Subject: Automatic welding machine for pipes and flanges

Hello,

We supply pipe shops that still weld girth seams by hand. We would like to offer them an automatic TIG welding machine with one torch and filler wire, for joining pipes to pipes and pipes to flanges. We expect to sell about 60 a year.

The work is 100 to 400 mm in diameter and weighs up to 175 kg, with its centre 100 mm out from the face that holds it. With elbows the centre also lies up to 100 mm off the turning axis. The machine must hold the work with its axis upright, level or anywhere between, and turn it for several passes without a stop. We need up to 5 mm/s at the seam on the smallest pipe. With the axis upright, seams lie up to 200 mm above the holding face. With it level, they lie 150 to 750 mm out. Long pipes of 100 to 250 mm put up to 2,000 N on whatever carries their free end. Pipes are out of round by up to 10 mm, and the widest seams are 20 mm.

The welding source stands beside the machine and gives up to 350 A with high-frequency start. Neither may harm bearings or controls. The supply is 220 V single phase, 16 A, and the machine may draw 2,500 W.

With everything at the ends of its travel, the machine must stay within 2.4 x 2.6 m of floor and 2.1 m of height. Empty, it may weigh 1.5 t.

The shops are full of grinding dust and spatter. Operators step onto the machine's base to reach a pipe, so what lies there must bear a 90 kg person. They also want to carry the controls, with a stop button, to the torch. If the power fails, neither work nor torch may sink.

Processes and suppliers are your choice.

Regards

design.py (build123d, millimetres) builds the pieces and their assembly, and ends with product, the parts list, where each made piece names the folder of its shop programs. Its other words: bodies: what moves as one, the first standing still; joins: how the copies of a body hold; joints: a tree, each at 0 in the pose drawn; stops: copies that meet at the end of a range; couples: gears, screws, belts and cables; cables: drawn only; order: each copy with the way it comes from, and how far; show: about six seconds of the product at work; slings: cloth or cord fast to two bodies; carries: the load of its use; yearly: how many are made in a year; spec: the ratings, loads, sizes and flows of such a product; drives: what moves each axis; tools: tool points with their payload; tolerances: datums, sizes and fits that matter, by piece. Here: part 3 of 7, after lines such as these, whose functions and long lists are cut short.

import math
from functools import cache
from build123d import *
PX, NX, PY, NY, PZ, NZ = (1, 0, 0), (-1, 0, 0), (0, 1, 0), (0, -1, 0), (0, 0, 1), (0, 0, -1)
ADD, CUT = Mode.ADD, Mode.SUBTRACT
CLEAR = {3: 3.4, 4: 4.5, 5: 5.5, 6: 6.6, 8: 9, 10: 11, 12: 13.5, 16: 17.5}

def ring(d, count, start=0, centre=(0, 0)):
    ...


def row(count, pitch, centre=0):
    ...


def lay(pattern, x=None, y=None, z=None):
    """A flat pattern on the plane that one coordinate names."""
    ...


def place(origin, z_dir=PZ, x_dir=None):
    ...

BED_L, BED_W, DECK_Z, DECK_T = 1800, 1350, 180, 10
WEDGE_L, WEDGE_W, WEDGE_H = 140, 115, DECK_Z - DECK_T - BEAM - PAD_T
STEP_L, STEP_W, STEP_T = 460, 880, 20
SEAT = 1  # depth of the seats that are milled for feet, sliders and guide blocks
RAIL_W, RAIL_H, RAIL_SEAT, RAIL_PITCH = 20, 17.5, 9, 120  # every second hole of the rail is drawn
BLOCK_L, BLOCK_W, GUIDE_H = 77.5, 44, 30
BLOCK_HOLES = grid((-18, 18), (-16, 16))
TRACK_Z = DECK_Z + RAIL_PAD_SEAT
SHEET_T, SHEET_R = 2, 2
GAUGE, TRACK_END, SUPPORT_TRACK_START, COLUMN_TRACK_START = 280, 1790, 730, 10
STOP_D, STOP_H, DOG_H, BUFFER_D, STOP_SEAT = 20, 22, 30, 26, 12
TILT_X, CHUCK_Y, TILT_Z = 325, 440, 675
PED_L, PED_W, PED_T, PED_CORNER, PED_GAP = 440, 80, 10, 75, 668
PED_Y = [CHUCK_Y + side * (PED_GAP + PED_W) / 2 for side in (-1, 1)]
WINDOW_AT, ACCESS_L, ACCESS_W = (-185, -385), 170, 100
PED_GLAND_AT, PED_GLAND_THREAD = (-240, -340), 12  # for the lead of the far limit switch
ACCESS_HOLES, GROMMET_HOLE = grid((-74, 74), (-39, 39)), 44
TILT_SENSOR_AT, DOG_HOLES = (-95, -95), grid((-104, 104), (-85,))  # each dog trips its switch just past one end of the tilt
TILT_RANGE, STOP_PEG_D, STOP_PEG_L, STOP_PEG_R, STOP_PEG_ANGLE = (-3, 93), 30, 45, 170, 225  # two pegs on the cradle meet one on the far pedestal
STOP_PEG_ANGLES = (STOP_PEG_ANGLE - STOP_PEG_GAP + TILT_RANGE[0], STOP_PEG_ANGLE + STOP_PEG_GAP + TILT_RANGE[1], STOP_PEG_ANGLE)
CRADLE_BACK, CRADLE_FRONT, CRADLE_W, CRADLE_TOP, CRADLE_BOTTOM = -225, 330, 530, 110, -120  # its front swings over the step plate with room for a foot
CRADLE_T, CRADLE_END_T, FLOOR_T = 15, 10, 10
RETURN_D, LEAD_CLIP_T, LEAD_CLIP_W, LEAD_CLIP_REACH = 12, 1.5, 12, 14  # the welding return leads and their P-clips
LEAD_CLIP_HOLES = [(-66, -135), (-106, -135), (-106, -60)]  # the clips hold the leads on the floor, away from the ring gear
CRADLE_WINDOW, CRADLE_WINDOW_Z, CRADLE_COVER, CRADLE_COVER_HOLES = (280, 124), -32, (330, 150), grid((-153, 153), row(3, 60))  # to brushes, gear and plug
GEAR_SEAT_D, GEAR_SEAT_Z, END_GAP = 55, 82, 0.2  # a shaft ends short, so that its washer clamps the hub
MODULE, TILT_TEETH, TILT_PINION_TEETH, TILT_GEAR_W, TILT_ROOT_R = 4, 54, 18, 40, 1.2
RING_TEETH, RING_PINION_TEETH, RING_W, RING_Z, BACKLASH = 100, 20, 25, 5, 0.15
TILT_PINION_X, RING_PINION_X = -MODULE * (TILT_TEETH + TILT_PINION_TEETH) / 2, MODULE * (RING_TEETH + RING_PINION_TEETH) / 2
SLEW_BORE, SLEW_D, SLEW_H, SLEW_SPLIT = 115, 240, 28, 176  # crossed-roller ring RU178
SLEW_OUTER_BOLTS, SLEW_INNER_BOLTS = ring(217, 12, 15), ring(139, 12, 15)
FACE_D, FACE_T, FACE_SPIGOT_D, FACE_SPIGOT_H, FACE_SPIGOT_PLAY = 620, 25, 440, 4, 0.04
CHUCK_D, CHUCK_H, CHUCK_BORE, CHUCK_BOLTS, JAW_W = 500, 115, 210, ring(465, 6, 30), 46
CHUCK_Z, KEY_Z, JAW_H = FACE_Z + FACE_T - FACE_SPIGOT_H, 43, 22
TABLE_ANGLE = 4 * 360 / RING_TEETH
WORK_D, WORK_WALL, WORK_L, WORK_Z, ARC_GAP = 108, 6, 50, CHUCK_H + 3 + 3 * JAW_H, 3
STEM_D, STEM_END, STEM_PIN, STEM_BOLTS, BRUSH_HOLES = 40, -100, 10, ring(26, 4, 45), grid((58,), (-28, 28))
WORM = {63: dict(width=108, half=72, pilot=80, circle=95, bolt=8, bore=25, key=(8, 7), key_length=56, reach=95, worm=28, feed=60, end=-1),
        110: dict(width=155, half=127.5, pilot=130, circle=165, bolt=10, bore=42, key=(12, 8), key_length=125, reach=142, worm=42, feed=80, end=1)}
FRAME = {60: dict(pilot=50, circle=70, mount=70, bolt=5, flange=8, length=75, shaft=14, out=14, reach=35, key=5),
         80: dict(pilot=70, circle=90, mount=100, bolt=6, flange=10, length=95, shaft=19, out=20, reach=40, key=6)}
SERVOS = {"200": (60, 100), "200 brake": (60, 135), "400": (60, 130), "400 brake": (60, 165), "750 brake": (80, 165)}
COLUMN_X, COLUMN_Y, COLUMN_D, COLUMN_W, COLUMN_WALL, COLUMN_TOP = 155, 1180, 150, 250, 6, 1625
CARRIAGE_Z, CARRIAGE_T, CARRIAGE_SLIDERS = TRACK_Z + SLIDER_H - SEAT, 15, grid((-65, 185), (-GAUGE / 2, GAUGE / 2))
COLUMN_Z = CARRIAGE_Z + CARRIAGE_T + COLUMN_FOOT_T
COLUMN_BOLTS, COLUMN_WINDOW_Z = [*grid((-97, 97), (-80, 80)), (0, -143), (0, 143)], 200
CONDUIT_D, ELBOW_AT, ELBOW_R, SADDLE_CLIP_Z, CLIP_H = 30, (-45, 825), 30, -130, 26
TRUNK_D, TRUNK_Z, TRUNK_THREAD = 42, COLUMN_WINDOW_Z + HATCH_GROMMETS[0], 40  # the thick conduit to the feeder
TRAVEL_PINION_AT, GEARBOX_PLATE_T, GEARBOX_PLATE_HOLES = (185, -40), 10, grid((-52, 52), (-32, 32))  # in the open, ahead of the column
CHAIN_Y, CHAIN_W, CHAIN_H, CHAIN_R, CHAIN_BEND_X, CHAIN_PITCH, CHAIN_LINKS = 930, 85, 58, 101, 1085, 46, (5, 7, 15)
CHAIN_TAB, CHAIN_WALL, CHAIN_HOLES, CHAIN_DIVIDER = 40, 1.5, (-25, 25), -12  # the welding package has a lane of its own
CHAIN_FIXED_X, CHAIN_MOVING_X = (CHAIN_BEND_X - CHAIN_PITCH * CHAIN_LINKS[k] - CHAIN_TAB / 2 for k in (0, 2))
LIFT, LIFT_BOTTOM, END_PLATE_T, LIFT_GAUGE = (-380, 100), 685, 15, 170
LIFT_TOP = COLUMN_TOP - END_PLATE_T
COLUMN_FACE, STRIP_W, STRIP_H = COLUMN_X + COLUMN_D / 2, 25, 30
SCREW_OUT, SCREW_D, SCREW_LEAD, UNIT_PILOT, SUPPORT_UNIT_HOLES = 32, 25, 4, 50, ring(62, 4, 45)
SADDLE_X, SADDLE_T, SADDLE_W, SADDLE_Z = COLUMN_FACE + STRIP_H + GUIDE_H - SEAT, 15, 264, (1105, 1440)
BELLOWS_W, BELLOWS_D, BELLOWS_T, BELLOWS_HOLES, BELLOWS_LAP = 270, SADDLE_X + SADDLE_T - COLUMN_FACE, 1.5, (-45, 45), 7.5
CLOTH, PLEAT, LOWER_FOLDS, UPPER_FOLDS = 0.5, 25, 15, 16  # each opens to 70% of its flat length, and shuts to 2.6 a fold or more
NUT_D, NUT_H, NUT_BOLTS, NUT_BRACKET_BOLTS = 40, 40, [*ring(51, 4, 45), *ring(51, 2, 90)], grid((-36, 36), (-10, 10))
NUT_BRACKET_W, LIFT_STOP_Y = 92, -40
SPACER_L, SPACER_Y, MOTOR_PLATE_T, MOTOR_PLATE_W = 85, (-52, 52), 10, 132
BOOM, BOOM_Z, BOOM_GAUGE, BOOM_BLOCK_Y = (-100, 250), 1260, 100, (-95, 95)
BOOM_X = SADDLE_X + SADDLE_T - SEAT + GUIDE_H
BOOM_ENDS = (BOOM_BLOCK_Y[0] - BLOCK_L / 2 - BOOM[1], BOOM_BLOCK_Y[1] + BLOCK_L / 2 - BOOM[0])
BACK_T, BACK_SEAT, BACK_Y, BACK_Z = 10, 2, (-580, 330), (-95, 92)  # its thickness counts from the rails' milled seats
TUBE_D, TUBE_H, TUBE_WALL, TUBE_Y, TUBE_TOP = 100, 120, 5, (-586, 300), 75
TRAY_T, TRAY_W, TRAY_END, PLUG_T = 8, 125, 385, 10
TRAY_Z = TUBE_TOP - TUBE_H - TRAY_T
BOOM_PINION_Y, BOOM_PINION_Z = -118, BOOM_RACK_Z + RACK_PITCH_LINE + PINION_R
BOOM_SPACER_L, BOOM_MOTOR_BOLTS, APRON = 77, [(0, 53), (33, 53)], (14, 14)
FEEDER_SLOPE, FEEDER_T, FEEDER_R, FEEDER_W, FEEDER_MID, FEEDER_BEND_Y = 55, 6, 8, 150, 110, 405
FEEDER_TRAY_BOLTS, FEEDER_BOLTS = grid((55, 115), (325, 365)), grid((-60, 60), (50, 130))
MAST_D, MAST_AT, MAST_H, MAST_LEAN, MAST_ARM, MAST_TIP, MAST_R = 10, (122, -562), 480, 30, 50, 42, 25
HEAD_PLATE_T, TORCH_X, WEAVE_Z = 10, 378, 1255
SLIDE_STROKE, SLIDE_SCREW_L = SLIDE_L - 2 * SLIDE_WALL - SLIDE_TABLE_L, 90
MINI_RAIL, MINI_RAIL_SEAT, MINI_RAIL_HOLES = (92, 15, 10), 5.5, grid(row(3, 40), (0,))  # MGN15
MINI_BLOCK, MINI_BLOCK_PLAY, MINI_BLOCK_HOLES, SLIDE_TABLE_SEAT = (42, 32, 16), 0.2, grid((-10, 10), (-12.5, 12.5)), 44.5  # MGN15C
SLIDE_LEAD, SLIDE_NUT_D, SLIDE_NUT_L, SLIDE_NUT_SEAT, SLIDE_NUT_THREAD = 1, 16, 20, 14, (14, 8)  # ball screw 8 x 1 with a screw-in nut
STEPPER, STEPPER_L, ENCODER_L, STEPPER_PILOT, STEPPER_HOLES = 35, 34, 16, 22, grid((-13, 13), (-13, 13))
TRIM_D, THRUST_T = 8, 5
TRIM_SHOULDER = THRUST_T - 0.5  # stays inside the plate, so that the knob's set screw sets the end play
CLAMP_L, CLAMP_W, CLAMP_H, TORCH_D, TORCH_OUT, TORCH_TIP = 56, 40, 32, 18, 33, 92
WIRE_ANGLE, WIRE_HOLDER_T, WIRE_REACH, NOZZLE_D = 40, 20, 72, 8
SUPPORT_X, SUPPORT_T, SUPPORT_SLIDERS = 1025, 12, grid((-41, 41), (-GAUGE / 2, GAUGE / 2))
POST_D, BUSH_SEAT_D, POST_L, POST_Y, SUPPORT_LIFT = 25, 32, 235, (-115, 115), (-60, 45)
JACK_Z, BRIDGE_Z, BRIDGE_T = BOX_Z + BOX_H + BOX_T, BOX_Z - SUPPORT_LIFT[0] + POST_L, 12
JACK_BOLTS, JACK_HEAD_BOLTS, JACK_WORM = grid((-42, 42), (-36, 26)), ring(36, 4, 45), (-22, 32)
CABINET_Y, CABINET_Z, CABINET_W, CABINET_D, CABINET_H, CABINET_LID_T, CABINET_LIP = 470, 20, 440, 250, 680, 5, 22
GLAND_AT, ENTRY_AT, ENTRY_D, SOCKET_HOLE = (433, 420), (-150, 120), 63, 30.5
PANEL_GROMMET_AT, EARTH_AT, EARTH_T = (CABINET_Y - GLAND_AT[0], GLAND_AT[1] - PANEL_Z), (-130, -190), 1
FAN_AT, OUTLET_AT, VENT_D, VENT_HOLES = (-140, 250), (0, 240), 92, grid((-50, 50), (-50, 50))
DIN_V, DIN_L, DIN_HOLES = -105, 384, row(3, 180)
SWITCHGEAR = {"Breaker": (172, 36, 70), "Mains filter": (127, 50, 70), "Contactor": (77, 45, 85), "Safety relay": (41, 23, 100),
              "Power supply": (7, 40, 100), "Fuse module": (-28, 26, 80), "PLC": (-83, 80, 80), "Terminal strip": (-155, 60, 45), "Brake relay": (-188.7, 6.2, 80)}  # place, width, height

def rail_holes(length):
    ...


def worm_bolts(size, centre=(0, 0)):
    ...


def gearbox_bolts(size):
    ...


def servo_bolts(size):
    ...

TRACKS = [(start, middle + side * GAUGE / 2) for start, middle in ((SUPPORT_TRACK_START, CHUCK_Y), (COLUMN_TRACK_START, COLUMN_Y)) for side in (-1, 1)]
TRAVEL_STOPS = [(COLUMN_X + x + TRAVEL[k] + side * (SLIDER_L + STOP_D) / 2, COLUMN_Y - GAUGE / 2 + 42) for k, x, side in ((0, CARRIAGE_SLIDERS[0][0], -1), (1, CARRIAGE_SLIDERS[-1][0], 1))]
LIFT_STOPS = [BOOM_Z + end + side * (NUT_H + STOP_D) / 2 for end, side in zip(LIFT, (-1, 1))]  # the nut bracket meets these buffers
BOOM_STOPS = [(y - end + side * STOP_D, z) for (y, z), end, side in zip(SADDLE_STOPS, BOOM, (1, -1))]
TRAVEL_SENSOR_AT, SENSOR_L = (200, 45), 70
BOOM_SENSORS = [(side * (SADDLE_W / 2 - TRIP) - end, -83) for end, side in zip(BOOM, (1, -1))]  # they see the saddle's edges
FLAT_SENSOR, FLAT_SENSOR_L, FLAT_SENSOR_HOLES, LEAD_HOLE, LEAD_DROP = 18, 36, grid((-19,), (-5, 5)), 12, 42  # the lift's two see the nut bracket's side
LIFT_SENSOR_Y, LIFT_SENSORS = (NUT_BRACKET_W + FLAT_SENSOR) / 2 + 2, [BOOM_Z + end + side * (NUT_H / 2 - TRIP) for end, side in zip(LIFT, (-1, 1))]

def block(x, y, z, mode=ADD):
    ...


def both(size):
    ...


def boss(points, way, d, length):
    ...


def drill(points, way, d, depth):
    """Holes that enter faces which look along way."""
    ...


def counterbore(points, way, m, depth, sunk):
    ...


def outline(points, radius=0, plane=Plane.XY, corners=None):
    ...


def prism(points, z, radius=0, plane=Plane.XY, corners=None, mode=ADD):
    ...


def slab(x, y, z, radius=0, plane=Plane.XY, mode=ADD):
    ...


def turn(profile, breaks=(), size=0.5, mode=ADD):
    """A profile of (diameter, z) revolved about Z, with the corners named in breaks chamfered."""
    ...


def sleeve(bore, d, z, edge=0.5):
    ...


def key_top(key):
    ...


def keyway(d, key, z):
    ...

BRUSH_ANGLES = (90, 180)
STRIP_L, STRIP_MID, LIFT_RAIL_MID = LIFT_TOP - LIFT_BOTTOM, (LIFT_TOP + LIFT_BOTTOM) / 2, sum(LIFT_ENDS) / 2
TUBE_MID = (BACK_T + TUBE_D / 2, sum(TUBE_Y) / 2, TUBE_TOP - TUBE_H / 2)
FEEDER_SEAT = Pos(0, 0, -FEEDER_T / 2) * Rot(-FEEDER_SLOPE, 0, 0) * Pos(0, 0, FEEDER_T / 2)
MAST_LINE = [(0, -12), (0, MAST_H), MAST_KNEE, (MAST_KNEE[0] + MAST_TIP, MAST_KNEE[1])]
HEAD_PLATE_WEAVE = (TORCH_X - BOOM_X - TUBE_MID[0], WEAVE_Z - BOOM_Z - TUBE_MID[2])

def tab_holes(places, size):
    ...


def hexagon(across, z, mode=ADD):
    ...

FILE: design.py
@cache
def make_ring(bore, d, width):
    with BuildPart() as p:
        sleeve(bore, d, (0, width), 0)
    return p.part


def bearing_ring(size, inner):
    bore, d, width = size
    split = bore + 0.32 * (d - bore)
    return make_ring(bore, split, width) if inner else make_ring(split + 0.1, d, width)


@cache
def make_e_clip(groove, d, t):
    with BuildPart() as p:
        sleeve(groove, d, (0, t), 0)
        block((0, d), both(0.85 * groove), (0, t), CUT)
    return p.part


@cache
def make_key(key, length):
    """DIN 6885 A, on the +X side of its shaft, with x = 0 at the shaft's surface."""
    with BuildPart() as p:
        with BuildSketch(Plane.YZ.offset(key_top(key) - key[1])):
            SlotOverall(length, key[0], rotation=90)
        extrude(amount=key[1])
    return p.part


@cache
def make_grommet(t=SHEET_T, hole=GROMMET_HOLE, lip=5, shut=False):
    with BuildPart() as p:
        bore = 0 if shut else hole - 4
        turn([(bore, -2), (hole + lip, -2), (hole + lip, 0), (hole, 0), (hole, t), (hole + 5, t), (hole + 5, t + 2), (bore, t + 2)])
    return p.part


# Where each cable passes its entry grommet, and its diameter
FAR_LANES = {**{name: (at, 10) for name, at in zip(("travel", "lift", "boom", "tilt"), ring(36, 6))}, "head": ((0, 0), 13),
             **{f"switch {k}": (at, 4) for k, at in enumerate(ring(40, 12, 225)[:4])}}
NEAR_LANES = {"arc": ((14, 0), 4), "earth": ((0, 14), 3), "switch": ((-14, 0), 4)}


def entry_grommet(lanes):
    with BuildPart() as p:
        neck, lip = ENTRY_D + 0.5, ENTRY_D + 5  # the neck is squeezed in its hole
        turn([(0, -2), (lip, -2), (lip, 0), (neck, 0), (neck, SHEET_T), (lip, SHEET_T), (lip, SHEET_T + 5), (0, SHEET_T + 5)])
        for at, d in lanes.values():
            drill([(*at, SHEET_T + 5)], PZ, d, SHEET_T + 7)
    return p.part


@cache
def make_near_entry_grommet():
    return entry_grommet(NEAR_LANES)


@cache
def make_far_entry_grommet():
    return entry_grommet(FAR_LANES)


@cache
def make_vent(depth):
    """A louvred filter holder outside the wall; its spigot, or its fan, stands so deep inside."""
    with BuildPart() as p:
        slab(both(120), both(120), (0, 14), 6)
        boss([(0, 0, 0)], NZ, VENT_D - 1, depth)
        drill([(0, 0, -depth)], NZ, VENT_D - 7, depth + 8)
        for v in row(7, 12):
            block(both(84), (v - 3, v + 3), (7, 14), CUT)
        drill(lay(VENT_HOLES, z=0), NZ, 4, 9)
    return p.part


@cache
def make_panel_switch(rotary):
    """A main switch with a grip, or a mushroom button."""
    with BuildPart() as p:
        turn([(0, -50), (28, -50), (28, -14), (30, -14), (30, 0), (60, 0), (60, 4), (26, 4), (26, 16), (40, 16), (40, 28), (0, 28)], (10,), 4)
        if rotary:
            slab(both(48), both(12), (16, 40), 3)
    return p.part


@cache
def make_grease_nipple():
    with BuildPart() as p:
        hexagon(7, (0, 3))
        turn([(0, -5.5), (6, -5.5), (6, 3), (4.5, 3), (4.5, 6), (6.5, 8), (4, 10), (0, 10)])
    return p.part


@cache
def make_earth_lug():
    with BuildPart() as p:
        boss([(0, 0, 0)], PZ, 8, EARTH_T)
        block(both(5), (0, 12), (0, EARTH_T))
        boss([(0, 10, 3)], PY, 6, 10)
        drill([(0, 0, EARTH_T)], PZ, 4.3, EARTH_T)
    return p.part


@cache
def make_gland():
    with BuildPart() as p:
        hexagon(25, (0, 4))
        turn([(0, -9), (20, -9), (20, 4), (24, 4), (24, 16), (17, 22), (0, 22)])
        drill([(0, 0, 22)], PZ, 11, 31)
    return p.part


@cache
def make_lead_gland():
    with BuildPart() as p:
        hexagon(15, (0, 4))
        turn([(0, -8), (PED_GLAND_THREAD, -8), (PED_GLAND_THREAD, 4), (14.5, 4), (14.5, 14), (10, 18), (0, 18)])
        drill([(0, 0, 18)], PZ, 4.5, 26)
    return p.part


@cache
def make_panel_socket():
    with BuildPart() as p:
        turn([(0, -26), (16, -26), (16, -14), (30, -14), (30, 0), (42, 0), (42, 5), (36, 5), (36, 22), (26, 22), (26, 4), (0, 4)])
        block((10, 14), both(4), (4, 22))
    return p.part


@cache
def make_cabinet_foot():
    with BuildPart() as p:
        turn([(0, -CABINET_Z), (36, -CABINET_Z), (40, 0), (8, 0), (8, 10), (0, 10)])
    return p.part


@cache
def make_wedge_mount():
    with BuildPart() as p:
        slab(both(WEDGE_L), both(WEDGE_W), (0, WEDGE_H), 6)
        for y in (-WEDGE_W / 2 + 3, WEDGE_W / 2):  # the seam between its two wedges
            prism([(-25, 0), (-21, 0), (58, WEDGE_H), (54, WEDGE_H)], (-y, 3 - y), plane=Plane.XZ, mode=CUT)
        drill([(WEDGE_L / 2, 0, WEDGE_H / 2)], PX, 54, 30)
        prism(ring(30, 6, 0, (0, WEDGE_H / 2)), (WEDGE_L / 2 - 30, WEDGE_L / 2 - 12), plane=Plane.YZ)
    return p.part


@cache
def make_sensor():
    """Its sensing face is at z = 0."""
    with BuildPart() as p:
        turn([(0, 0), (12, 0), (12, SENSOR_L - 6), (8, SENSOR_L - 6), (8, SENSOR_L), (0, SENSOR_L)])
    return p.part


@cache
def make_flat_sensor():
    """Its sensing spot is on the side, at x = 0; the lead leaves toward -X."""
    with BuildPart() as p:
        block((FLAT_SENSOR / 2 - FLAT_SENSOR_L, FLAT_SENSOR / 2), both(FLAT_SENSOR), (0, FLAT_SENSOR))
        drill(lay(FLAT_SENSOR_HOLES, z=FLAT_SENSOR), PZ, CLEAR[3], FLAT_SENSOR)
    return p.part


def knob_screw(m, length, d, height, lobes):
    with BuildPart() as p:
        turn([(0, -length), (m, -length), (m, 0), (2 * m, 0), (2 * m, height / 2), (d, height / 2), (d, height), (0, height)], (1, 6))
        drill(lay(ring(1.15 * d, lobes), z=height), PZ, 0.35 * d, height / 2)
    return p.part


@cache
def make_swivel_screw():
    return knob_screw(6, 25, 26, 16, 6)


LOCK_L = 70


@cache
def make_lock_screw():
    return knob_screw(10, LOCK_L, 40, 24, 6)


# Guides, ball screw, bellows and drag chain


def rail_section(play):
    side = [(RAIL_W / 2, 0), (RAIL_W / 2, 6), (RAIL_W / 2 - 2.5, 8.5), (RAIL_W / 2 - 2.5, 10.5), (RAIL_W / 2, 13), (RAIL_W / 2, RAIL_H + play)]
    return [(y + play, z) for y, z in side] + [(-y - play, z) for y, z in side[::-1]]


@cache
def make_rail(length):
    with BuildPart() as p:
        prism(rail_section(0), both(length), plane=Plane.YZ)
        counterbore([(x, 0, RAIL_H) for x in rail_holes(length)], PZ, 5, RAIL_H, RAIL_H - RAIL_SEAT)
    return p.part


@cache
def make_guide_block():
    with BuildPart() as p:
        block(both(50.5), both(BLOCK_W), (4.6, GUIDE_H))
        block(both(BLOCK_L), both(BLOCK_W - 1), (4.6, GUIDE_H - 1))  # end caps and wipers
        prism(rail_section(0.04), both(BLOCK_L), plane=Plane.YZ, mode=CUT)
        drill(lay(BLOCK_HOLES, z=GUIDE_H), PZ, 5, 7)
    return p.part


def mini_section(play):
    _, w, h = MINI_RAIL
    side = [(w / 2, 0), (w / 2, h - 4), (w / 2 - 1.2, h - 2.8), (w / 2, h - 1.6), (w / 2, h + play)]
    return [(y + play, z) for y, z in side] + [(-y - play, z) for y, z in side[::-1]]


@cache
def make_slide_rail():
    with BuildPart() as p:
        prism(mini_section(0), both(MINI_RAIL[0]), plane=Plane.YZ)
        counterbore(lay(MINI_RAIL_HOLES, z=MINI_RAIL[2]), PZ, 3, MINI_RAIL[2], MINI_RAIL[2] - MINI_RAIL_SEAT)
    return p.part


@cache
def make_slide_block():
    with BuildPart() as p:
        length, w, h = MINI_BLOCK
        block(both(27), both(w), (4, h))
        block(both(length), both(w - 1), (4, h - 0.5))  # end caps and seals
        prism(mini_section(0.02), both(length), plane=Plane.YZ, mode=CUT)
        drill(lay(MINI_BLOCK_HOLES, z=h), PZ, 3, 5)
    return p.part


UNIT_FIXED, UNIT_FLOATING = (22, 23), (11, 9)  # flange and pilot of FK17 and FF17
LIFT_MOTOR_Z = LIFT_BOTTOM - END_PLATE_T - SPACER_L - MOTOR_PLATE_T
SCREW_SHOULDERS = (LIFT_BOTTOM - END_PLATE_T + UNIT_FIXED[1], COLUMN_TOP - UNIT_FLOATING[1])


@cache
def make_ball_screw():
    with BuildPart() as p:
        top, below = SCREW_SHOULDERS[1] - SCREW_SHOULDERS[0], sum(UNIT_FIXED)
        turn([(0, -below - 40), (14, -below - 40), (14, -below - 15), (17, -below - 15), (17, 0), (SCREW_D, 0), (SCREW_D, top), (17, top), (17, top + 20), (0, top + 20)], (1, 8))
    return p.part


@cache
def make_ball_nut():
    with BuildPart() as p:
        turn([(SCREW_D + 0.1, -10), (62, -10), (62, 0), (NUT_D - 0.03, 0), (NUT_D - 0.03, 30), (SCREW_D + 0.1, 30)], (4,))
        for x in ((24, 40), (-40, -24)):
            block(x, both(62), (-10, 0), CUT)
        drill(lay(NUT_BOLTS, z=0), PZ, CLEAR[6], 10)
    return p.part


@cache
def make_support_unit(size):
    with BuildPart() as p:
        slab(both(61), both(61), (-size[0], 0), 6)
        boss([(0, 0, 0)], PZ, UNIT_PILOT - 0.03, size[1])
        drill([(0, 0, size[1])], PZ, 30.1, sum(size))
        drill(lay(SUPPORT_UNIT_HOLES, z=0), PZ, CLEAR[6], size[0])
    return p.part


@cache
def make_coupling():
    with BuildPart() as p:
        turn([(14, 0), (34, 0), (34, 14), (30, 14), (30, 26), (34, 26), (34, 40), (14, 40)], (1, 6))
    return p.part


@cache
def make_bellows(length, folds):
    """Open toward the column; a lap at each end takes the screws."""
    with BuildPart() as p:
        sections, rise = [], length / (2 * folds)
        depth, t = math.sqrt(PLEAT ** 2 - rise ** 2), CLOTH * PLEAT / rise  # of a pleat, and of its cloth measured level
        for k in range(2 * folds + 1):
            x, y = BELLOWS_D + BELLOWS_T - depth * (k % 2), BELLOWS_W / 2 - depth * (k % 2)
            sections.append(outline([(2, -y), (x, -y), (x, y), (2, y), (2, y - t), (x - t, y - t), (x - t, t - y), (2, t - y)], plane=Plane.XY.offset(k * rise)))
        loft(sections, ruled=True)
        for z in (-BELLOWS_LAP, length + BELLOWS_LAP):
            block((BELLOWS_D, BELLOWS_D + BELLOWS_T), both(120), (z - BELLOWS_LAP, z + BELLOWS_LAP))
            drill([(BELLOWS_D + BELLOWS_T, y, z) for y in BELLOWS_HOLES], PX, CLEAR[4], BELLOWS_T)
    return p.part


def chain_band(height, width, mode, y=0):
    lower, upper = (-CHAIN_PITCH * CHAIN_LINKS[k] for k in (0, 2))
    with BuildSketch(Plane.XZ.offset(-width / 2 - y)) as sketch:
        with BuildLine():
            outer, inner = CHAIN_R + height / 2, CHAIN_R - height / 2
            Polyline((0, outer), (upper, outer), (upper, inner), (0, inner))
            Polyline((0, -outer), (lower, -outer), (lower, -inner), (0, -inner))
            for r in (outer, inner):
                ThreePointArc((0, r), (r, 0), (0, -r))
        make_face()
    extrude(sketch.sketch, width, dir=NY, mode=mode)


def chain_spot(links):
    """A place on the chain's middle line, counted in links from its fixed end; local Z points outward."""
    lower, bend, _ = CHAIN_LINKS
    around = min(max(links - lower, 0), bend)
    return Rot(0, 180 - 180 * around / bend, 0) * Pos(-CHAIN_PITCH * (links - lower - around), 0, CHAIN_R)


CHAIN_PINS = [chain_spot(k + 0.5) * Pos(0, 0, z) for k in range(sum(CHAIN_LINKS)) for z in (-19, 19)]


@cache
def make_drag_chain():  # its links are drawn as one folding band
    with BuildPart() as p:
        chain_band(CHAIN_H, CHAIN_W, ADD)
        chain_band(CHAIN_H - 2 * CHAIN_WALL, CHAIN_W - 2 * CHAIN_WALL, CUT)
        chain_band(CHAIN_H, CHAIN_WALL, ADD, CHAIN_DIVIDER)
        for x, z in ((CHAIN_FIXED_X, -CHAIN_R), (CHAIN_MOVING_X, CHAIN_R)):  # end brackets
            x, z = x - CHAIN_BEND_X, z - CHAIN_H / 2
            block((x - CHAIN_TAB / 2, x + CHAIN_TAB / 2), both(CHAIN_W), (z, z + CHAIN_WALL))
            drill([(x, y, z + CHAIN_WALL) for y in CHAIN_HOLES], PZ, CLEAR[6], CHAIN_WALL)
        seams = [chain_spot(k) for k in range(1, sum(CHAIN_LINKS))]
        with Locations(*[at * Pos(0, y, 0) for at in seams for y in both(CHAIN_W)]):
            Box(2, 1.2, CHAIN_H + 4, mode=CUT)
        with Locations(*[at * Pos(0, 0, CHAIN_H / 2) for at in seams]):
            Box(2, CHAIN_W, 1.2, mode=CUT)
        for y, way in zip(both(CHAIN_W), (NY, PY)):
            boss([(at * Pos(0, y, 0)).position for at in CHAIN_PINS], way, 12, 1)
    return p.part


@cache
def make_conduit_gland():
    with BuildPart() as p:
        hexagon(50, (0, 6))
        turn([(0, -15), (TRUNK_THREAD, -15), (TRUNK_THREAD, 6), (TRUNK_D + 8, 6), (TRUNK_D + 8, 32), (0, 32)], (4,), 2)
        drill([(0, 0, 32)], PZ, TRUNK_THREAD - 5, 47)
        drill([(0, 0, 32)], PZ, TRUNK_D + 1, 18)
    return p.part


ELBOW_OUT = ELBOW_R + 6


@cache
def make_conduit_elbow():
    """Its mouth looks along X."""
    with BuildPart() as p:
        with BuildSketch(Plane.XY.offset(6)) as pipe:
            Circle(14)
            Circle(9.5, mode=CUT)
        revolve(pipe.sketch, Axis((ELBOW_R, 0, 6), PY), 90)
        hexagon(36, (0, 6))
        boss([(0, 0, 0)], NZ, 25, 9)
        drill([(0, 0, 6)], PZ, 19, 15)
        boss([(ELBOW_R, 0, ELBOW_OUT)], PX, CONDUIT_D + 8, 22)
        drill([(ELBOW_R + 22, 0, ELBOW_OUT)], PX, 19, 22)
        drill([(ELBOW_R + 22, 0, ELBOW_OUT)], PX, CONDUIT_D + 1, 16)
    return p.part


@cache
def make_conduit_clip():
    """The conduit lies along Y."""
    with BuildPart() as p:
        slab(both(CONDUIT_D + 10), (0, CLIP_H + 10), both(20), 3, Plane.XZ)
        drill([(0, 10, CLIP_H)], PY, CONDUIT_D + 0.4, 20)
        counterbore([(0, 0, CLIP_H)], PZ, 5, CLIP_H, CLIP_H - 5)
    return p.part


LEAD_CLIP_EYE = Vector(-LEAD_CLIP_REACH, 0, RETURN_D / 2 + LEAD_CLIP_T)


@cache
def make_lead_clip():
    """The lead lies along Y."""
    with BuildPart() as p:
        mouth = LEAD_CLIP_EYE + (0, LEAD_CLIP_W / 2, 0)
        block((-LEAD_CLIP_REACH, LEAD_CLIP_W / 2), both(LEAD_CLIP_W), (0, LEAD_CLIP_T))
        boss([mouth], NY, RETURN_D + 2 * LEAD_CLIP_T, LEAD_CLIP_W)
        drill([mouth], PY, RETURN_D - 0.2, LEAD_CLIP_W)
        drill([(0, 0, LEAD_CLIP_T)], PZ, CLEAR[5], LEAD_CLIP_T)
    return p.part


# Servos and reducers


@cache
def make_servo(kind):
    """Flange face at z = 0, shaft toward -Z, keyed hybrid socket on +Y."""
    size, length = SERVOS[kind]
    f = FRAME[size]
    with BuildPart() as p:
        slab(both(size), both(size), (0, f["flange"]), 4)
        a, b = size / 2, f["circle"] / math.sqrt(8) - f["bolt"] - 0.5
        notched = [(a, -b), (a, b), (b, b), (b, a), (-b, a), (-b, b), (-a, b), (-a, -b), (-b, -b), (-b, -a), (b, -a), (b, -b)]
        prism(notched, (f["flange"], length - 22), 2)
        boss([(0, 0, length - 22)], PZ, size - 4, 22)  # encoder
        boss([(0, 0, 0)], NZ, f["pilot"] - 0.03, 3)
        boss([(0, a - 2, length - 35)], PY, 20, 14)
        turn([(0, -3), (f["shaft"] + 0.1, -3), (f["shaft"] + 0.1, 14), (size / 2 + 1, 14), (size / 2 + 1, 76), (10.1, 76), (10.1, length - 8), (0, length - 8)], mode=CUT)
        drill(lay(servo_bolts(size), z=f["flange"]), PZ, CLEAR[f["bolt"]], f["flange"])
    return p.part


@cache
def make_servo_rotor(kind):
    size, length = SERVOS[kind]
    with BuildPart() as p:
        d = FRAME[size]["shaft"]
        turn([(0, -30), (d, -30), (d, 14.1), (size / 2, 14.1), (size / 2, 75.9), (10, 75.9), (10, length - 10), (0, length - 10)], (1,))
    return p.part


ADAPTER_T = 14


@cache
def make_planetary(size):
    """Output face at z = 0, shaft toward -Z."""
    f = FRAME[size]
    with BuildPart() as p:
        top = f["length"] - ADAPTER_T
        prism(ring(size * math.sqrt(2) + 4, 4), (0, f["flange"]), 10 if size == 60 else 4)
        turn([(0, -3), (f["pilot"] - 0.03, -3), (f["pilot"] - 0.03, 0), (size - 1, 0), (size - 1, top), (0, top)])
        turn([(0, -3), (f["out"] + 0.1, -3), (f["out"] + 0.1, 14), (size - 14, 14), (size - 14, 34), (32.1, 34), (32.1, top), (0, top)], mode=CUT)
        drill(lay(gearbox_bolts(size), z=f["flange"]), PZ, CLEAR[f["bolt"]], f["flange"])
    return p.part


@cache
def make_motor_adapter(size):
    f = FRAME[size]
    with BuildPart() as p:
        slab(both(size), both(size), (-ADAPTER_T, 0), 4)
        drill([(0, 0, 0)], PZ, 34, ADAPTER_T)
        drill([(0, 0, 0)], PZ, f["pilot"], 3.5)
        drill(lay(servo_bolts(size), z=0), PZ, f["bolt"], ADAPTER_T - 2)
    return p.part


@cache
def make_planet_carrier(size):
    f = FRAME[size]
    with BuildPart() as p:
        d = f["out"] - 0.02
        turn([(0, -f["reach"]), (d, -f["reach"]), (d, 14.1), (size - 16, 14.1), (size - 16, 33.9), (13, 33.9), (13, 21), (0, 21)], (1,))
        block((0, f["out"] / 2 + key_top((f["key"],))), both(f["key"]), (3 - f["reach"], -8))
    return p.part


@cache
def make_sun_shaft(size):
    f = FRAME[size]
    with BuildPart() as p:
        top = f["length"] - 5
        turn([(0, 22), (12, 22), (12, 34.1), (32, 34.1), (32, top), (f["shaft"], top), (f["shaft"], top - 26), (0, top - 26)])
    return p.part


def worm_line(size):
    """The worm's axis, from the input flange inward."""
    w = WORM[size]
    return place((w["end"] * w["reach"], -size, w["width"] / 2), (-w["end"], 0, 0), PZ)


@cache
def make_worm_case(size):
    """Mounting face at z = 0, hollow shaft along Z, input at one end of X."""
    w = WORM[size]
    f = FRAME[w["feed"]]
    with BuildPart() as p:
        half, width, line = w["half"], w["width"], worm_line(size)
        inward = Plane(line).z_dir
        slab(both(2 * half), (-size - 40, half), (8, width - 8), 0.4 * size)
        turn([(0, -3), (w["pilot"] - 0.04, -3), (w["pilot"] - 0.04, 0), (w["circle"] + 22, 0), (w["circle"] + 22, width - 1), (0, width - 1)])
        boss([line.position], inward, f["mount"] + 18, 14)
        boss([line.position], inward, 60, w["reach"] + half)
        turn([(0, -3), (w["bore"] + 24, -3), (w["bore"] + 24, 1), (w["bore"] + 16.1, 1), (w["bore"] + 16.1, width / 2 - 16), (2 * size - w["worm"] + 2, width / 2 - 16), (2 * size - w["worm"] + 2, width / 2 + 16),
              (w["bore"] + 16.1, width / 2 + 16), (w["bore"] + 16.1, width), (0, width)], mode=CUT)
        drill([line.position], -inward, w["worm"] + 0.1, w["reach"] + half - 8)
        drill([line.position], -inward, f["pilot"], 3.5)
        drill([(line * Pos(u, v)).position for u, v in gearbox_bolts(w["feed"])], -inward, f["bolt"], 14)
        drill(lay(worm_bolts(size), z=0), NZ, w["bolt"], 18)
    return p.part


@cache
def make_worm_wheel(size):
    w = WORM[size]
    with BuildPart() as p:
        hub, rim, mid = w["bore"] + 16, 2 * size - w["worm"] - 1, w["width"] / 2
        turn([(w["bore"], 0), (hub, 0), (hub, mid - 15.9), (rim, mid - 15.9), (rim, mid + 15.9), (hub, mid + 15.9), (hub, w["width"]), (w["bore"], w["width"])])
        keyway(w["bore"], w["key"], (0, w["width"]))
    return p.part


@cache
def make_worm(size):
    w = WORM[size]
    f = FRAME[w["feed"]]
    with BuildPart() as p:
        end = w["reach"] + w["half"] - 8.1
        turn([(f["out"], 4), (w["worm"], 4), (w["worm"], end), (0, end), (0, f["reach"] + 2), (f["out"], f["reach"] + 2)])
        keyway(f["out"], (f["key"], f["key"]), (4, f["reach"] + 2))
    return p.part


@cache
def make_stepper():
    with BuildPart() as p:
        slab(both(STEPPER), both(STEPPER), (0, STEPPER_L), 3)
        boss([(0, 0, 0)], NZ, STEPPER_PILOT - 0.03, 1.8)
        turn([(0, -2), (8.1, -2), (8.1, 6), (18.4, 6), (18.4, 28), (0, 28)], mode=CUT)
        drill(lay(STEPPER_HOLES, z=STEPPER_L), PZ, CLEAR[3], STEPPER_L)
        boss([(0, 0, STEPPER_L)], PZ, 28, ENCODER_L)
        boss([(0, 0, STEPPER_L + ENCODER_L)], PZ, 12, 5)  # M12 plug
    return p.part

@cache
def make_stepper_screw():
    with BuildPart() as p:
        turn([(0, -SLIDE_SCREW_L), (8, -SLIDE_SCREW_L), (8, 6.1), (18, 6.1), (18, 27.9), (0, 27.9)], (1,))
    return p.part


@cache
def make_slide_nut(bore):
    """Its shoulder is at z = 0, its threaded nose toward -Z."""
    with BuildPart() as p:
        m, nose = SLIDE_NUT_THREAD
        turn([(bore, -nose), (m, -nose), (m, 0), (SLIDE_NUT_D, 0), (SLIDE_NUT_D, SLIDE_NUT_L), (bore, SLIDE_NUT_L)], (1, 4))
        for side in (-1, 1):
            block(sorted((7 * side, 9 * side)), both(SLIDE_NUT_D), (SLIDE_NUT_SEAT + 1, SLIDE_NUT_L), CUT)  # for a spanner
    return p.part


@cache
def make_trim_screw():
    with BuildPart() as p:
        top, journal = THRUST_T + 0.05, TRIM_D - 0.05
        turn([(0, -SLIDE_SCREW_L), (TRIM_D, -SLIDE_SCREW_L), (TRIM_D, -3), (13, -3), (13, -0.03), (journal, -0.03), (journal, TRIM_SHOULDER), (6.4, TRIM_SHOULDER), (6.4, top + 13), (0, top + 13)], (1,))
    return p.part


@cache
def make_slew_outer():
    with BuildPart() as p:
        sleeve(SLEW_SPLIT + 0.1, SLEW_D - 0.03, (0, SLEW_H), 0.6)
        counterbore(lay(SLEW_OUTER_BOLTS, z=SLEW_H), PZ, 8, SLEW_H, 9)
    return p.part


@cache
def make_slew_inner():
    with BuildPart() as p:
        sleeve(SLEW_BORE, SLEW_SPLIT, (0, SLEW_H), 0.6)
        drill(lay(SLEW_INNER_BOLTS, z=SLEW_H), PZ, 8, SLEW_H)
    return p.part


BRUSH_Z, BRUSH_FOOT = (8, 40), 7


@cache
def make_brush_holder():
    with BuildPart() as p:
        slab((40, 76), both(72), (0, BRUSH_FOOT), 4)
        block((24, 92), both(33), (4, 44))
        block((24, 66), both(25.2), (BRUSH_Z[0] - 0.1, BRUSH_Z[1] + 0.1), CUT)
        drill(lay(BRUSH_HOLES, z=BRUSH_FOOT), PZ, 6, BRUSH_FOOT)
        boss([(80, 0, 44)], PZ, 16, 10)  # terminal
    return p.part


@cache
def make_brush():
    with BuildPart() as p:
        block((10, 66), both(25), BRUSH_Z)
        drill([(0, 0, BRUSH_Z[1])], PZ, STEM_D, BRUSH_Z[1])
    return p.part


# The chuck and its work

JAW_ANGLES, KEY_ANGLES = (0, 120, 240), (60, 180, 300)
JAW_STEPS = [(172, 1), (130, 2), (90, 3), (WORK_D / 2 - WORK_WALL, 4)]  # outer radius, steps high
SCROLL_Z = (CHUCK_H - 52, CHUCK_H - 30)


@cache
def make_chuck_body():
    with BuildPart() as p:
        turn([(CHUCK_BORE, 5), (FACE_SPIGOT_D, 5), (FACE_SPIGOT_D, 0), (CHUCK_D, 0), (CHUCK_D, CHUCK_H), (CHUCK_BORE, CHUCK_H)], (3, 4, 5), 2)
        turn([(CHUCK_BORE + 30, 12), (420, 12), (420, SCROLL_Z[1]), (CHUCK_BORE + 30, SCROLL_Z[1])], mode=CUT)
        with Locations(*[Rot(0, 0, a) for a in JAW_ANGLES]):
            block((0, CHUCK_D), both(JAW_W), (CHUCK_H - 30, CHUCK_H - 18), CUT)
            block((0, CHUCK_D), both(JAW_W - 14), (CHUCK_H - 18, CHUCK_H - 8), CUT)
            block((0, CHUCK_D), both(JAW_W), (CHUCK_H - 8, CHUCK_H), CUT)
        for at in ring(CHUCK_D, 3, KEY_ANGLES[0]):
            drill([(*at, KEY_Z)], (*at, 0), 42, 50)
        drill(lay(CHUCK_BOLTS, z=CHUCK_H), PZ, CLEAR[16], CHUCK_H)
        drill(lay(CHUCK_BOLTS, z=CHUCK_H), PZ, 26, 16)
    return p.part


@cache
def make_chuck_scroll():
    with BuildPart() as p:
        sleeve(CHUCK_BORE + 30.1, 419, (KEY_Z + 21, SCROLL_Z[1]), 0)
    return p.part


@cache
def make_chuck_key_pinion():
    with BuildPart() as p:
        turn([(0, -90), (30, -90), (41.9, -60), (41.9, -3), (0, -3)], (3,), 1)
        block(both(19), both(19), (-28, 0), CUT)
    return p.part


@cache
def make_chuck_jaw():
    with BuildPart() as p:
        y = JAW_W / 2 - 0.05
        for reach, steps in JAW_STEPS:
            with BuildSketch(Plane.XY.offset(-30)) as step:
                Polygon((8, -3), (20, -y), (200, -y), (200, y), (20, y), (8, 3), align=None)
                Circle(reach, mode=Mode.INTERSECT)
            extrude(step.sketch, 30 + 3 + steps * JAW_H)
        for side in (-1, 1):
            block((0, 200), sorted((side * (y - 7), side * JAW_W)), (-18.05, -7.95), CUT)
        for (reach, steps), (inner, _) in zip(JAW_STEPS[:2], JAW_STEPS[1:]):
            drill([((reach + inner) / 2, 0, 3 + steps * JAW_H)], PZ, 26, 8)  # over the screws of the top jaw
    return p.part


@cache
def make_workpiece():
    with BuildPart() as p:
        turn([(WORK_D - 2 * WORK_WALL, 0), (WORK_D, 0), (WORK_D, WORK_L), (WORK_D - 2 * WORK_WALL, WORK_L)], (2,), 3)
    return p.part


# Torch, feeder and pendant

CUP_Z, HOSE_Z = (-86, -42), 25


@cache
def make_torch():
    with BuildPart() as p:
        d = TORCH_D - 0.05
        turn([(0, -TORCH_TIP), (3.2, 6 - TORCH_TIP), (3.2, -56), (12, -56), (12, CUP_Z[1]), (d, CUP_Z[1]), (d, HOSE_Z + 9), (0, HOSE_Z + 9)], (6,), 2)
        boss([(0, 0, HOSE_Z)], PX, 15, 44)
        boss([(34, 0, HOSE_Z)], PY, 12, 16)
    return p.part


@cache
def make_gas_cup():
    with BuildPart() as p:
        low, high = CUP_Z
        turn([(12, low), (16, low), (21, low + 14), (21, high), (12, high)], (3,))
    return p.part


NOZZLE_L = WIRE_REACH + 24


@cache
def make_wire_nozzle():
    with BuildPart() as p:
        turn([(1.4, 8), (3, 8), (NOZZLE_D - 0.05, 30), (NOZZLE_D - 0.05, NOZZLE_L), (1.4, NOZZLE_L)])
    return p.part


FEEDER_SIDE = [(-160, 0), (25, 0), (25, 105), (-2, 192), (-160, 172)]
SPOOL_AT, SPOOL_X = (178, 187), (-66, -11)
FEEDER_SOCKETS, FEEDER_SOCKET_L = {"torch": (35, 120, 24), "sense": (58, 120, 10), "water": (12, 70, 16), "liner": (35, 70, 14), "head": (-10, 95, 14)}, 12  # x, z, diameter


@cache
def make_feeder():
    with BuildPart() as p:
        side = FEEDER_W / 2
        prism(FEEDER_SIDE, (-side, side - 3), 12, Plane.YZ)
        block((-side, side - 3), (10, 176), (0, 10))
        slab((10, 176), (4, 112), (-5, side - 3), 6, Plane.YZ)
        prism([(20, 5), (176, 5), (205, 200), (160, 215)], (-side, SPOOL_X[0]), 4, Plane.YZ)  # spool arm
        boss([(SPOOL_X[0], *SPOOL_AT)], PX, 50, SPOOL_X[1] - SPOOL_X[0] + 3)
        boss([(45, 176, 58)], PY, TRUNK_D + 6, 14)  # supply socket
        for x, z, d in FEEDER_SOCKETS.values():
            boss([(x, FEEDER_SIDE[0][0], z)], NY, d, FEEDER_SOCKET_L)
        drill(lay(FEEDER_BOLTS, z=0), NZ, 6, 9)
    return p.part


@cache
def make_feeder_door():
    with BuildPart() as p:
        prism(FEEDER_SIDE, (0, 3), 12)
    return p.part


@cache
def make_feeder_knob():
    with BuildPart() as p:
        turn([(0, 0), (12, 0), (12, 34), (34, 34), (34, 56), (0, 56)], (3, 4), 3)
    return p.part


@cache
def make_spool():
    with BuildPart() as p:
        w = SPOOL_X[1] - SPOOL_X[0]
        turn([(50, 0), (200, 0), (200, 4), (176, 4), (176, w - 4), (200, w - 4), (200, w), (50, w)])
    return p.part


HANGER_DROP, HANGER_T, HANGER_GAP = 125, 4, 4.6


@cache
def make_hose_hanger():
    with BuildPart() as p:
        turn([(0, -HANGER_DROP + 24), (3, -HANGER_DROP + 24), (3, -92), (14, -88), (14, -20), (3, -14), (3, -7), (0, -7)])
        for z, bore, d in ((0, MAST_D + 0.5, 20), (-HANGER_DROP, 46, 53)):  # eye and ring
            boss([(0, -HANGER_T / 2, z)], PY, d, HANGER_T)
            drill([(0, HANGER_T / 2, z)], PY, bore, HANGER_T)
    return p.part


PENDANT_U, PENDANT_V, PENDANT_T = (-88, 147), (-155, -18), 54


@cache
def make_pendant():
    """Hangs from the peg at its origin by the corner of its handle."""
    with BuildPart() as p:
        slab(PENDANT_U, PENDANT_V, (0, PENDANT_T), 14)
        chamfer(p.faces().sort_by(Axis.Z)[-1].edges(), 4)
        slab((-18, 122), (-40, 18), (16, 40), 18)
        slab((-6, 110), (PENDANT_V[1], 6), (16, 40), 6, mode=CUT)
        block((-68, 117), (-138, -35), (PENDANT_T - 2, PENDANT_T), CUT)
        boss([(120, PENDANT_V[0], 30)], NY, 18, 16)
    return p.part


@cache
def make_pendant_screen():
    with BuildPart() as p:
        block((-68, 117), (-138, -35), (0, 1.5))
    return p.part


@cache
def make_stop_button():
    with BuildPart() as p:
        turn([(0, 0), (18, 0), (18, 8), (28, 8), (28, 16), (0, 16)], (4,), 3)
    return p.part


# The support's jack

JACK_TOP = BRIDGE_Z - JACK_Z


@cache
def make_jack():
    with BuildPart() as p:
        slab(both(104), (-46, 36), (0, 10), 6)
        slab(both(60), (-40, 30), (10, 56), 8)
        turn([(0, 56), (54, 56), (44, 80), (0, 80)])
        boss([(-34, *JACK_WORM)], PX, 32, 68)
        drill([(0, 0, 80)], PZ, 18.1, 80)
        drill([(30, *JACK_WORM)], PX, 25.2, 60)
        drill([(34, *JACK_WORM)], PX, 12.1, 5)
        drill(lay(JACK_BOLTS, z=10), PZ, CLEAR[8], 10)
    return p.part


@cache
def make_jack_screw():
    with BuildPart() as p:
        stop = -SUPPORT_LIFT[1]
        turn([(0, stop - 10), (30, stop - 10), (30, stop), (18, stop), (18, JACK_TOP - 9), (50, JACK_TOP - 9), (50, JACK_TOP), (0, JACK_TOP)])
        drill(lay(JACK_HEAD_BOLTS, z=JACK_TOP), PZ, 6, 9)
    return p.part


WHEEL_X, WHEEL_SCREW_Z = 86, 6


@cache
def make_jack_worm():
    with BuildPart() as p:
        turn([(0, -29.9), (25, -29.9), (25, 29.9), (12, 29.9), (12, WHEEL_X + 20), (0, WHEEL_X + 20)], (4,))
        block((0, 7.5), both(4), (WHEEL_X + 2, WHEEL_X + 18))
    return p.part


@cache
def make_handwheel():
    with BuildPart() as p:
        sleeve(12, 28, (0, 22), 1)
        turn([(88, 10), (112, 10), (112, 22), (88, 22)], range(4), 3)
        for at in ring(24, 3):
            boss([(*at, 16)], (*at, 0), 9, 36)
        block((0, 7.8), both(4), (0, 22), CUT)
        drill([(14, 0, WHEEL_SCREW_Z)], PX, 5, 7)
    return p.part


@cache
def make_crank_handle():
    with BuildPart() as p:
        turn([(0, 0), (10, 0), (10, 6), (16, 6), (21, 40), (16, 50), (0, 50)])
    return p.part


# Switchgear


@cache
def make_driver(size):
    with BuildPart() as p:
        w, h, depth = size
        block(both(w), both(h + 28), (0, 3))
        block(both(w), both(h), (3, depth))
        for u in both(w / 2):
            block((u - 1.5, u + 1.5), both(h), (6, 30), CUT)  # heat sink
        block(both(w - 12), (-h / 2 - 10, -h / 2), (depth - 50, depth - 6))  # plugs
        drill(lay(tab_holes([(0, 0)], size), z=3), PZ, CLEAR[4], 3)
    return p.part


@cache
def make_din_rail():
    with BuildPart() as p:
        side = [(13.5, 0), (13.5, 6.5), (17.5, 6.5), (17.5, 7.5), (12.5, 7.5), (12.5, 1)]  # EN 60715 TH35
        prism(side + [(-y, z) for y, z in side[::-1]], both(DIN_L), plane=Plane.YZ)
        drill([(u, 0, 1) for u in DIN_HOLES], PZ, CLEAR[4], 1)
    return p.part


@cache
def make_din_module(name):
    _, w, depth = SWITCHGEAR[name]
    with BuildPart() as p:
        block(both(w), both(90), (4.5, depth - 18))
        block(both(w), both(45), (depth - 18, depth))
        block(both(w), both(28), (0, 6.5), CUT)
        block(both(w), both(35.1), (6.5, 7.5), CUT)
    return p.part


# Where the pieces stand

ON_EDGE, OVER = Rot(90, 0, 0), Rot(180, 0, 0)
TILT = Pos(TILT_X, CHUCK_Y, TILT_Z)
TABLE = TILT * Rot(0, 0, TABLE_ANGLE)
CHUCK = TABLE * Pos(0, 0, CHUCK_Z)
DECK, STEP = Pos(0, 0, DECK_Z), Pos(0, 0, DECK_Z + STEP_T)
PED_FEET = [STEP * Pos(STEP_L / 2, y, -SEAT) for y in PED_Y]
PED_FACES = [place((TILT_X, CHUCK_Y + side * PED_GAP / 2, TILT_Z), way, PX) for side, way in ((-1, PY), (1, NY))]
PED_PLATES = [Pos(TILT_X, y + v, TILT_Z) * ON_EDGE for y in PED_Y for v in (PED_T - PED_W / 2, PED_W / 2)]  # from the near side
ACCESS_COVERS = [place((TILT_X + WINDOW_AT[0], at.position.Y, TILT_Z + WINDOW_AT[1]), Plane(at).z_dir, PX) for at in PED_FACES]
HATCH = place((COLUMN_X, COLUMN_Y - COLUMN_W / 2, COLUMN_Z + COLUMN_WINDOW_Z), NY, PZ)
TRUNNIONS = [TILT * place((0, side * CRADLE_W / 2, 0), way, PX) for side, way in ((-1, NY), (1, PY))]
INSERTS = [PED_FACES[0] * Rot(0, 0, 180), PED_FACES[1]]
STOP_PEGS = [TILT * Rot(0, -a, 0) * place((STOP_PEG_R, y, 0), way) for a, y, way in zip(STOP_PEG_ANGLES, (CRADLE_W / 2, CRADLE_W / 2, PED_GAP / 2), (PY, PY, NY))]
PED_GLAND = PED_PLATES[3] * Pos(*PED_GLAND_AT) * OVER
CRADLE_HATCH = TILT * place((CRADLE_BACK, 0, CRADLE_WINDOW_Z), NX, PY)
CRADLE_DOGS = [TILT * place((x, side * CRADLE_W / 2, z), way) for (x, z), side, way in zip(DOG_HOLES, (-1, 1), (NY, PY))]
GEAR_WASHER = TRUNNIONS[1] * Pos(0, 0, GEAR_SEAT_Z + TILT_GEAR_W)
FLOOR = TILT * Pos(0, 0, CRADLE_BOTTOM)
BRUSHES = [FLOOR * Rot(0, 0, a) * Pos(0, 0, FLOOR_T) for a in BRUSH_ANGLES]
LEAD_CLIPS = [FLOOR * Pos(*hole, FLOOR_T) for hole in LEAD_CLIP_HOLES]

TILT_WORM = place((TILT_X + TILT_PINION_X, PED_Y[1] + PED_W / 2, TILT_Z), PY, NX)
TILT_WHEEL = TILT_WORM * Rot(0, 0, 180 / TILT_PINION_TEETH)
CHUCK_WORM = FLOOR * Pos(RING_PINION_X, 0, FLOOR_T)
CHUCK_WHEEL = CHUCK_WORM * Rot(0, 0, 180 / RING_PINION_TEETH)
TILT_PINION, CHUCK_PINION = TILT_WHEEL * OVER, CHUCK_WHEEL * Pos(0, 0, WORM[63]["width"])
SHAFT_WASHERS = [at * Pos(0, 0, -WORM[size]["width"]) * OVER for at, size in ((TILT_PINION, 110), (CHUCK_PINION, 63))]
TILT_GEARBOX, CHUCK_GEARBOX = TILT_WORM * worm_line(110) * OVER, CHUCK_WORM * worm_line(63) * OVER
GUARD = FLOOR * Pos(RING_PINION_X, 0, 0) * OVER

COLUMN = Pos(COLUMN_X, COLUMN_Y, 0)
CARRIAGE = COLUMN * Pos(0, 0, CARRIAGE_Z)
SUPPORT = Pos(SUPPORT_X, CHUCK_Y, 0)
SLIDERS = [at * Pos(x, y, TRACK_Z) for at, pattern in ((SUPPORT, SUPPORT_SLIDERS), (COLUMN, CARRIAGE_SLIDERS)) for x, y in pattern]
TRACK_MIDDLES = [Pos((start + TRACK_END) / 2, y, DECK_Z) for start, y in TRACKS]
CAPS = [Pos(x, y, DECK_Z) * Rot(0, 0, a) for start, y in TRACKS for x, a in ((start, 0), (TRACK_END, 180))]
TRAVEL_GEARBOX = CARRIAGE * Pos(*TRAVEL_PINION_AT) * Rot(0, 0, 180)
CHAIN = Pos(CHAIN_BEND_X, CHAIN_Y, DECK_Z + CHAIN_H / 2 + CHAIN_R)
CHAIN_BRACKET = Pos(CHAIN_MOVING_X, COLUMN_Y, CARRIAGE_Z + CARRIAGE_T)

LIFT_AXIS = Pos(COLUMN_FACE + SCREW_OUT, COLUMN_Y, 0)
END_PLATES = [LIFT_AXIS * Pos(0, 0, z) for z in (LIFT_BOTTOM - END_PLATE_T, LIFT_TOP)]
SUPPORT_UNITS = [END_PLATES[0], END_PLATES[1] * Pos(0, 0, END_PLATE_T) * OVER]
LIFT_MOTOR_PLATE = LIFT_AXIS * Pos(0, 0, LIFT_MOTOR_Z)
LIFT_RAILS = [place((COLUMN_FACE + STRIP_H, COLUMN_Y + y, LIFT_RAIL_MID), PX, PZ) for y in both(LIFT_GAUGE)]
SADDLE = place((SADDLE_X, COLUMN_Y, BOOM_Z), PX, PY)
NUT = LIFT_AXIS * Pos(0, 0, BOOM_Z - NUT_H / 2)
SKIRTS = [Pos(SADDLE_X, COLUMN_Y + y, BOOM_Z) * ON_EDGE for y in (-SADDLE_W / 2, BELLOWS_W / 2)]
CONDUIT_GLAND = COLUMN * place((0, COLUMN_W / 2, COLUMN_Z + TRUNK_Z), PY, PX)
ELBOW = COLUMN * place((ELBOW_AT[0], COLUMN_W / 2, COLUMN_Z + ELBOW_AT[1]), PY, NZ)
CLIP = SKIRTS[1] * Pos(SADDLE_T / 2, SADDLE_CLIP_Z) * OVER
LIFT_SWITCHES = [place((COLUMN_FACE, COLUMN_Y + LIFT_SENSOR_Y, z), PX, PZ) for z in LIFT_SENSORS]

BOOM_AT = Pos(BOOM_X, COLUMN_Y, BOOM_Z)
BACK_PLATE = BOOM_AT * place((0, 0, 0), PX, PY)
BOOM_RAILS = [BOOM_AT * place((0, sum(BOOM_ENDS) / 2, z), NX, PY) for z in both(BOOM_GAUGE)]
BOOM_SPACER = SADDLE * Pos(BOOM_PINION_Y, BOOM_PINION_Z, SADDLE_T)
BOOM_GEARBOX = BOOM_SPACER * Pos(0, 0, BOOM_SPACER_L + GEARBOX_PLATE_T)
RACK_PINIONS = [at * Pos(0, 0, -out) for at, out in ((TRAVEL_GEARBOX, CARRIAGE_Z - TRACK_Z - 1), (BOOM_GEARBOX, 47))]
TRAY = BOOM_AT * Pos(0, 0, TRAY_Z)
PLUGS = [BOOM_AT * Pos(TUBE_MID[0], y, TUBE_MID[2]) * ON_EDGE for y in (TUBE_Y[0] + PLUG_T, TUBE_Y[1])]
FEEDER_BRACKET = TRAY * Pos(FEEDER_MID, FEEDER_BEND_Y, 0)
FEEDER = FEEDER_BRACKET * FEEDER_SEAT
FEEDER_LIP = [Vector(50, *corner) for corner in FEEDER_SIDE[2:4]]
FEEDER_KNOB = place(FEEDER_LIP[0] * 0.3 + FEEDER_LIP[1] * 0.7, (FEEDER_LIP[1] - FEEDER_LIP[0]).rotate(Axis.X, -90))
MAST = TRAY * Pos(*MAST_AT)
HANGER = MAST * Pos(0, MAST_LINE[-1][0] - 14, MAST_LINE[-1][1])

BUFFERS = [*[DECK * Pos(*at) for at in TRAVEL_STOPS], *[place((COLUMN_FACE, COLUMN_Y + LIFT_STOP_Y, z), PX) for z in LIFT_STOPS], *[BOOM_AT * place((-BACK_SEAT, *at), NX) for at in BOOM_STOPS]]
GEARBOXES = [CHUCK_GEARBOX, TRAVEL_GEARBOX, BOOM_GEARBOX]
TILT_SERVO = TILT_GEARBOX * Pos(0, 0, FRAME[80]["length"])
CHUCK_SERVO, TRAVEL_SERVO, BOOM_SERVO = (at * Pos(0, 0, FRAME[60]["length"]) * Rot(0, 0, a) for at, a in zip(GEARBOXES, (180, 0, -90)))
LIFT_SERVO = LIFT_MOTOR_PLATE * OVER

SENSOR_GAP = (PED_GAP - CRADLE_W) / 2 - DOG_H - 2
SENSORS = [  # each with how far its lock nut sits from the sensing face
    *[(TILT * place((TILT_SENSOR_AT[0], side * (PED_GAP / 2 - SENSOR_GAP), TILT_SENSOR_AT[1]), way), SENSOR_GAP - 4) for side, way in ((-1, NY), (1, PY))],
    (COLUMN * Pos(*TRAVEL_SENSOR_AT, DECK_Z + DOG_H + 2), CARRIAGE_Z + CARRIAGE_T - DECK_Z - DOG_H - 2),
    *[(BACK_PLATE * Pos(*at, SEAT + 2 - GUIDE_H), GUIDE_H + BACK_T - SEAT - 2) for at in BOOM_SENSORS],
]

HEAD_PLATE = PLUGS[0] * Pos(0, 0, PLUG_T)
WEAVE = HEAD_PLATE * Pos(*HEAD_PLATE_WEAVE, HEAD_PLATE_T)
